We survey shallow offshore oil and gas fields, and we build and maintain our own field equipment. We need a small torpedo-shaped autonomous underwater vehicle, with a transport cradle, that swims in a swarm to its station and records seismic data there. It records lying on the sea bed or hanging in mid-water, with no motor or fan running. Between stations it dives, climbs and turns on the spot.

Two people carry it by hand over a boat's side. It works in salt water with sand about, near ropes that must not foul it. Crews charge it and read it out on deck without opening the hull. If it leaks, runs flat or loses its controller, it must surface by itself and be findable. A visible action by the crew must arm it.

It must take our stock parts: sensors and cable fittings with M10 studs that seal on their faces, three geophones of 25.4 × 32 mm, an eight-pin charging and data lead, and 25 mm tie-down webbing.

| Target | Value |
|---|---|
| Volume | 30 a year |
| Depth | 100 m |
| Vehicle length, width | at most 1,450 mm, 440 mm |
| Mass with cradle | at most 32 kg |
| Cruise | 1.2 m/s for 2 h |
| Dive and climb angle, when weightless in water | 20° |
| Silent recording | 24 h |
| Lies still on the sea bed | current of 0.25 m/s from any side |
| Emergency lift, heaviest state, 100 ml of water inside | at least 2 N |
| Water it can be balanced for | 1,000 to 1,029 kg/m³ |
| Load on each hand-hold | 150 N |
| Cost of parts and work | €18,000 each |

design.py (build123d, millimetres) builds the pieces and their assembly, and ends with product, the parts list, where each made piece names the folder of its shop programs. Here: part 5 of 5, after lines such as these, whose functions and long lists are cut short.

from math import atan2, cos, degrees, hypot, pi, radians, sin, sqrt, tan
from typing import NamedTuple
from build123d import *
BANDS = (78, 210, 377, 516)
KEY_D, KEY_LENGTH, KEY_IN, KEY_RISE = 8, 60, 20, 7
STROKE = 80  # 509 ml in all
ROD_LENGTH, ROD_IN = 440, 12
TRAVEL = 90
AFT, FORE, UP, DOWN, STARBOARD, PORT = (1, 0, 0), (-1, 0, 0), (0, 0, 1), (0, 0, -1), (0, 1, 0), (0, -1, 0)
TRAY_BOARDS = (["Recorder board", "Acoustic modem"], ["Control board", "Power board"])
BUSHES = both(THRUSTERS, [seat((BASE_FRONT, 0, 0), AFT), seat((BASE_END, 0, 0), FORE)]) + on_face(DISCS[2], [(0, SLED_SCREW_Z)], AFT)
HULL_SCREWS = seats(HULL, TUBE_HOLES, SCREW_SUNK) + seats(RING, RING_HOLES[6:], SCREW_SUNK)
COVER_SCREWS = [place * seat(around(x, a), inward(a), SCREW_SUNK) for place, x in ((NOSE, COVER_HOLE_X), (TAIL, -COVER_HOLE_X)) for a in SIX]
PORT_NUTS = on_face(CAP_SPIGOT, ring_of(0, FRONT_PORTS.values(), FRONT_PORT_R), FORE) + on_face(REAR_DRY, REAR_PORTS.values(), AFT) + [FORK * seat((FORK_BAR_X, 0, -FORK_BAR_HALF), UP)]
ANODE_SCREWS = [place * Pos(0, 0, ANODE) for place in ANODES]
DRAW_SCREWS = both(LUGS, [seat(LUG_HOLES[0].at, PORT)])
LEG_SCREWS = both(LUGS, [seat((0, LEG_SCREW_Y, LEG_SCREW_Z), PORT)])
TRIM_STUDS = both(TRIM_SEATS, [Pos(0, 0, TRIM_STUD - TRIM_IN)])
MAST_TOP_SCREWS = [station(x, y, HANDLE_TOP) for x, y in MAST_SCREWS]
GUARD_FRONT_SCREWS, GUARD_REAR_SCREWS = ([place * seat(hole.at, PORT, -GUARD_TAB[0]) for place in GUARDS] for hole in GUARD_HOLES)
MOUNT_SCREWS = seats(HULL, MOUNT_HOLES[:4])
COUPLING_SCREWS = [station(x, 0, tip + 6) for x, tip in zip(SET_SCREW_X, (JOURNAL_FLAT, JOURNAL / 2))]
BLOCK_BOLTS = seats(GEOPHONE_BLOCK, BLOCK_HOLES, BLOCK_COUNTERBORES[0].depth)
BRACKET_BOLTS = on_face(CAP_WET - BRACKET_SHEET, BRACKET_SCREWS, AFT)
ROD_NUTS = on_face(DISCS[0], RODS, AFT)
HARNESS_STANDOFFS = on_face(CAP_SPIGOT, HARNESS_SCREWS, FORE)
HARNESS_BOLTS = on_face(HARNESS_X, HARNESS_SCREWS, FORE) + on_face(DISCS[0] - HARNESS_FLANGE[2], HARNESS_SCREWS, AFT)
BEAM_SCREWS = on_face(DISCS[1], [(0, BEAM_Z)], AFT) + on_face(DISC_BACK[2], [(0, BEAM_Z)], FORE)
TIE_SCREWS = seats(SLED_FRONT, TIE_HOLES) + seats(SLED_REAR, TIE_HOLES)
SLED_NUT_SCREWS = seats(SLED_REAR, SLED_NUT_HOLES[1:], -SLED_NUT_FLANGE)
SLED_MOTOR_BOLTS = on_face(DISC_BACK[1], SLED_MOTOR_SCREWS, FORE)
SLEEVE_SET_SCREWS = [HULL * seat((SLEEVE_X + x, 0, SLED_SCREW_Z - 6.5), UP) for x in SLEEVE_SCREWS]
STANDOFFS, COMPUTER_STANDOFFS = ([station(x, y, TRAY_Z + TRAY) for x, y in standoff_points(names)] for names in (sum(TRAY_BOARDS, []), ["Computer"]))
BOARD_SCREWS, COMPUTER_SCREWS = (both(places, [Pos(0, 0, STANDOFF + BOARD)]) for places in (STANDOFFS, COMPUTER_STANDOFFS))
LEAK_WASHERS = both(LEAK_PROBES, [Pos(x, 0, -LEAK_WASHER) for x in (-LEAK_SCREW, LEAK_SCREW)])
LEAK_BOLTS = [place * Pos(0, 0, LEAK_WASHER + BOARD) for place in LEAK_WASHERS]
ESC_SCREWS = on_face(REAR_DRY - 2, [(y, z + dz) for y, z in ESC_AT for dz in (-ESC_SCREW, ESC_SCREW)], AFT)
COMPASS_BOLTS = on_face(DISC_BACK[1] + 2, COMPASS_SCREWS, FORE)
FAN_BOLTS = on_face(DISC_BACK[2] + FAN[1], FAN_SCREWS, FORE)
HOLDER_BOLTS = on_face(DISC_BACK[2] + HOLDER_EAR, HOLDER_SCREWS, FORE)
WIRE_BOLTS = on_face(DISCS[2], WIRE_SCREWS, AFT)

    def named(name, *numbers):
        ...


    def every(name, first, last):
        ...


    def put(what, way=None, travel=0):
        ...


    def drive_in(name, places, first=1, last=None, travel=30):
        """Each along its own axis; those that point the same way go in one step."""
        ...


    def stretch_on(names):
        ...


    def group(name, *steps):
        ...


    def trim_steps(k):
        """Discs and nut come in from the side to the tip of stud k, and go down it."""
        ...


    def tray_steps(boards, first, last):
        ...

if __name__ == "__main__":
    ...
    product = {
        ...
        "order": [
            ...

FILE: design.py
            group("front end", put("Front cap-1"), stretch_on(named("Hull O-ring", 1, 2)),
                  put([*every("Penetrator", 1, 4), "Depth sensor-1", "Hydrophone-1"], FORE, 80), *drive_in("Port nut", PORT_NUTS, 1, 6),
                  put("Anode-1", FORE, 55), *drive_in("Anode screw", ANODE_SCREWS, 1, 1, 65), put("Socket bracket-1", FORE, 55), *drive_in("Bracket screw", BRACKET_BOLTS, 3, 4, 110),
                  put("Charging socket-1", UP, 20), put(named("Socket screw", 1, 2), DOWN, 15), put("Weight bracket-1", FORE, 55), *drive_in("Bracket screw", BRACKET_BOLTS, 1, 2, 110),
                  put("Release magnet-1", DOWN, 50), put("Magnet screw-1", UP, 15), put("Lead bush-1", UP, 15), *drive_in("Trim stud", TRIM_STUDS, 1, 2, 60),
                  put("@engine", FORE, 160), put("@piston drive", AFT, 45), *drive_in("Mount screw", MOUNT_SCREWS), *drive_in("Coupling screw", COUPLING_SCREWS, 2, 2),
                  put("@geophones", AFT, 160), *drive_in("Block screw", BLOCK_BOLTS, travel=50),
                  *drive_in("Harness standoff", HARNESS_STANDOFFS, travel=10), put(named("Harness plug", 1, 2), AFT, 15), *drive_in("Harness screw", HARNESS_BOLTS, 1, 4)),
            group("holder", put("Battery holder-1"), put("Holder pad-1", FORE, 75)),
            group("rear rib", put("Rear disc-1"), *drive_in("Sleeve bearing", BUSHES, 5), put("Draw-wire sensor-1", AFT, 10), *drive_in("Sensor screw", WIRE_BOLTS),
                  put("Beam-1", FORE, 10), *drive_in("Beam screw", BEAM_SCREWS, 2), put("Fan-1", AFT, 10), *drive_in("Fan screw", FAN_BOLTS),
                  *drive_in("Probe spacer", LEAK_WASHERS, 3), put("Leak probe-2", AFT, 10), *drive_in("Probe screw", LEAK_BOLTS, 3)),
            *[group(f"pack {k}", put(f"Battery pack-{k}"), put(f"Pack pad-{2 * k - 1}", FORE, 10), put(f"Pack pad-{2 * k}", AFT, 10)) for k in (1, 2)],
            group("sled", put("Rear sled plate-1"), put(["Sled nut-1", "Sled lead screw-1"], FORE, 70), *drive_in("Sled nut screw", SLED_NUT_SCREWS),
                  put("@pack 1", FORE, 15), put("@pack 2", FORE, 15), put(every("Sled tie", 1, 4), FORE, 10), put("Front sled plate-1", FORE, 60), *drive_in("Tie screw", TIE_SCREWS),
                  put("Sled coupling-1", FORE, 15), *drive_in("Sled set screw", SLEEVE_SET_SCREWS, 2)),
            group("middle rib", put("Middle disc-1"), put(["Sled gearbox-1", "Sled motor-1", "Sled motor shaft-1"], FORE, 25), *drive_in("Sled motor screw", SLED_MOTOR_BOLTS),
                  put("Compass-1", AFT, 10), *drive_in("Compass screw", COMPASS_BOLTS)),
            group("front rib", put("Front disc-1"), put(named("Harness socket", 1, 2), FORE, 20), *drive_in("Harness screw", HARNESS_BOLTS, 5, 8),
                  *drive_in("Probe spacer", LEAK_WASHERS, 1, 2), put("Leak probe-1", FORE, 10), *drive_in("Probe screw", LEAK_BOLTS, 1, 2)),
            group("front shelf", put("Front tray-1"), *tray_steps(TRAY_BOARDS[0], 1, 8)),
            group("main shelf", put("Main tray-1"), *tray_steps(TRAY_BOARDS[1], 9, 16),
                  *drive_in("Computer standoff", COMPUTER_STANDOFFS, travel=10), put("Computer-1", UP, 10), *drive_in("Computer screw", COMPUTER_SCREWS)),
            group("rear end", put("Rear cap-1"), stretch_on(named("Hull O-ring", 5, 6)),
                  put([*named("Thruster socket", 1, 2), *named("Signal socket", 1, 2), "Vacuum port-1", "Relief valve-1"], AFT, 80), *drive_in("Port nut", PORT_NUTS, 7, 12),
                  put("Anode-2", AFT, 55), *drive_in("Anode screw", ANODE_SCREWS, 2, 2, 65), put(named("Thruster controller", 1, 2), FORE, 15), *drive_in("Controller screw", ESC_SCREWS),
                  *drive_in("Trim stud", TRIM_STUDS, 3, 4, 60)),
            group("antenna", put("Antenna module-1"), put("Antenna plug-1", DOWN, 10)),  # on the lead that stands out of the mast

            group("vehicle", put("Rear ring-1"), stretch_on(named("Hull O-ring", 3, 4)), put(every("Rack rod", 1, 4), FORE, 40), put(every("Rear spacer", 1, 4), FORE, ROD_LENGTH),
                  put("@rear rib", FORE, ROD_LENGTH), put(every("Middle spacer", 1, 4), FORE, 410), put("@sled", FORE, 420), put("Wire anchor-1", AFT, 12), put("@main shelf", FORE, 420),
                  put("@middle rib", FORE, 175), *drive_in("Beam screw", BEAM_SCREWS, 1, 1), *drive_in("Sled set screw", SLEEVE_SET_SCREWS, 1, 1),
                  put(every("Front spacer", 1, 4), FORE, 155), put("@front shelf", FORE, 160), put("@front rib", FORE, 25), *drive_in("Rack nut", ROD_NUTS),
                  put("Hull tube-1", FORE, 490), *drive_in("Hull screw", HULL_SCREWS, 6, 11), put("@front end", FORE, 230), *drive_in("Hull screw", HULL_SCREWS, 1, 5),
                  put("Recorder battery-1", AFT, 140), put("@holder", AFT, 140), *drive_in("Holder screw", HOLDER_BOLTS, travel=140), put("@rear end", AFT, 100), *drive_in("Hull screw", HULL_SCREWS, 12),
                  *[put(f"Band-{k}", AFT, 660 - x) for k, x in enumerate(BANDS, 1)], put(every("Band lug", 1, 4), STARBOARD, 20), put(every("Band lug", 5, 8), PORT, 20), *drive_in("Band screw", DRAW_SCREWS),
                  put("Front handle-1", UP, 40), put("Rear handle-1", UP, 40), *drive_in("Handle screw", LEG_SCREWS),
                  put("@antenna", UP, 45), put("Mast top-1", UP, 10), *drive_in("Mast screw", MAST_TOP_SCREWS),
                  put([*named("Thruster plug", 1, 2), *named("Signal plug", 1, 2)], AFT, 45),  # on the tail's leads, while the tail stands 100 back
                  *[step for k in (1, 2, 3, 4) for step in trim_steps(k)],
                  put("Nose-1", FORE, 280), put("@tail", AFT, 40), *drive_in("Cover screw", COVER_SCREWS), put("Guard-1", PORT, 20), put("Guard-2", STARBOARD, 20),
                  *drive_in("Guard front screw", GUARD_FRONT_SCREWS), *drive_in("Guard rear screw", GUARD_REAR_SCREWS), put("Drop weight-1", DOWN, 40), put("@key", AFT, 30)),
            put("@vehicle", UP, 200),
        ],
        "show": [
            {"move": {"start key": KEY_IN}, "seconds": 0.5},
            {"move": {"port propeller": 1080, "starboard propeller": -1080}, "seconds": 1.5, "steady": True},
            {"move": {"port propeller": 2160, "starboard propeller": -2160, "buoyancy": STROKE / 2, "pitch": -TRAVEL / 2}, "seconds": 1.5, "steady": True},
            {"move": {"port propeller": 2880, "starboard propeller": -1440, "pitch": 0}, "seconds": 1, "steady": True},
            {"move": {"port propeller": 4320, "starboard propeller": -2880, "buoyancy": -STROKE / 2, "pitch": TRAVEL / 2}, "seconds": 2, "steady": True},
        ],
        "spec": {
            "grams": 29000,  # an estimate: the sea that the vehicle displaces, some 26 kg, and its cradle
            "size": [1286, None, None], "volts": 14.8, "ip": 68,
            "loads": [{"on": "Front handle-1", "newtons": 150, "way": list(UP)}, {"on": "Rear handle-1", "newtons": 150, "way": list(UP)},
                      {"on": "Duct-1", "newtons": 50, "way": list(FORE)}, {"on": "Duct-2", "newtons": 50, "way": list(FORE)},
                      {"on": "Piston-1", "newtons": 6400, "way": list(AFT)}, {"on": "Eye bolt-1", "newtons": 150, "way": list(UP)}],
        },
    }
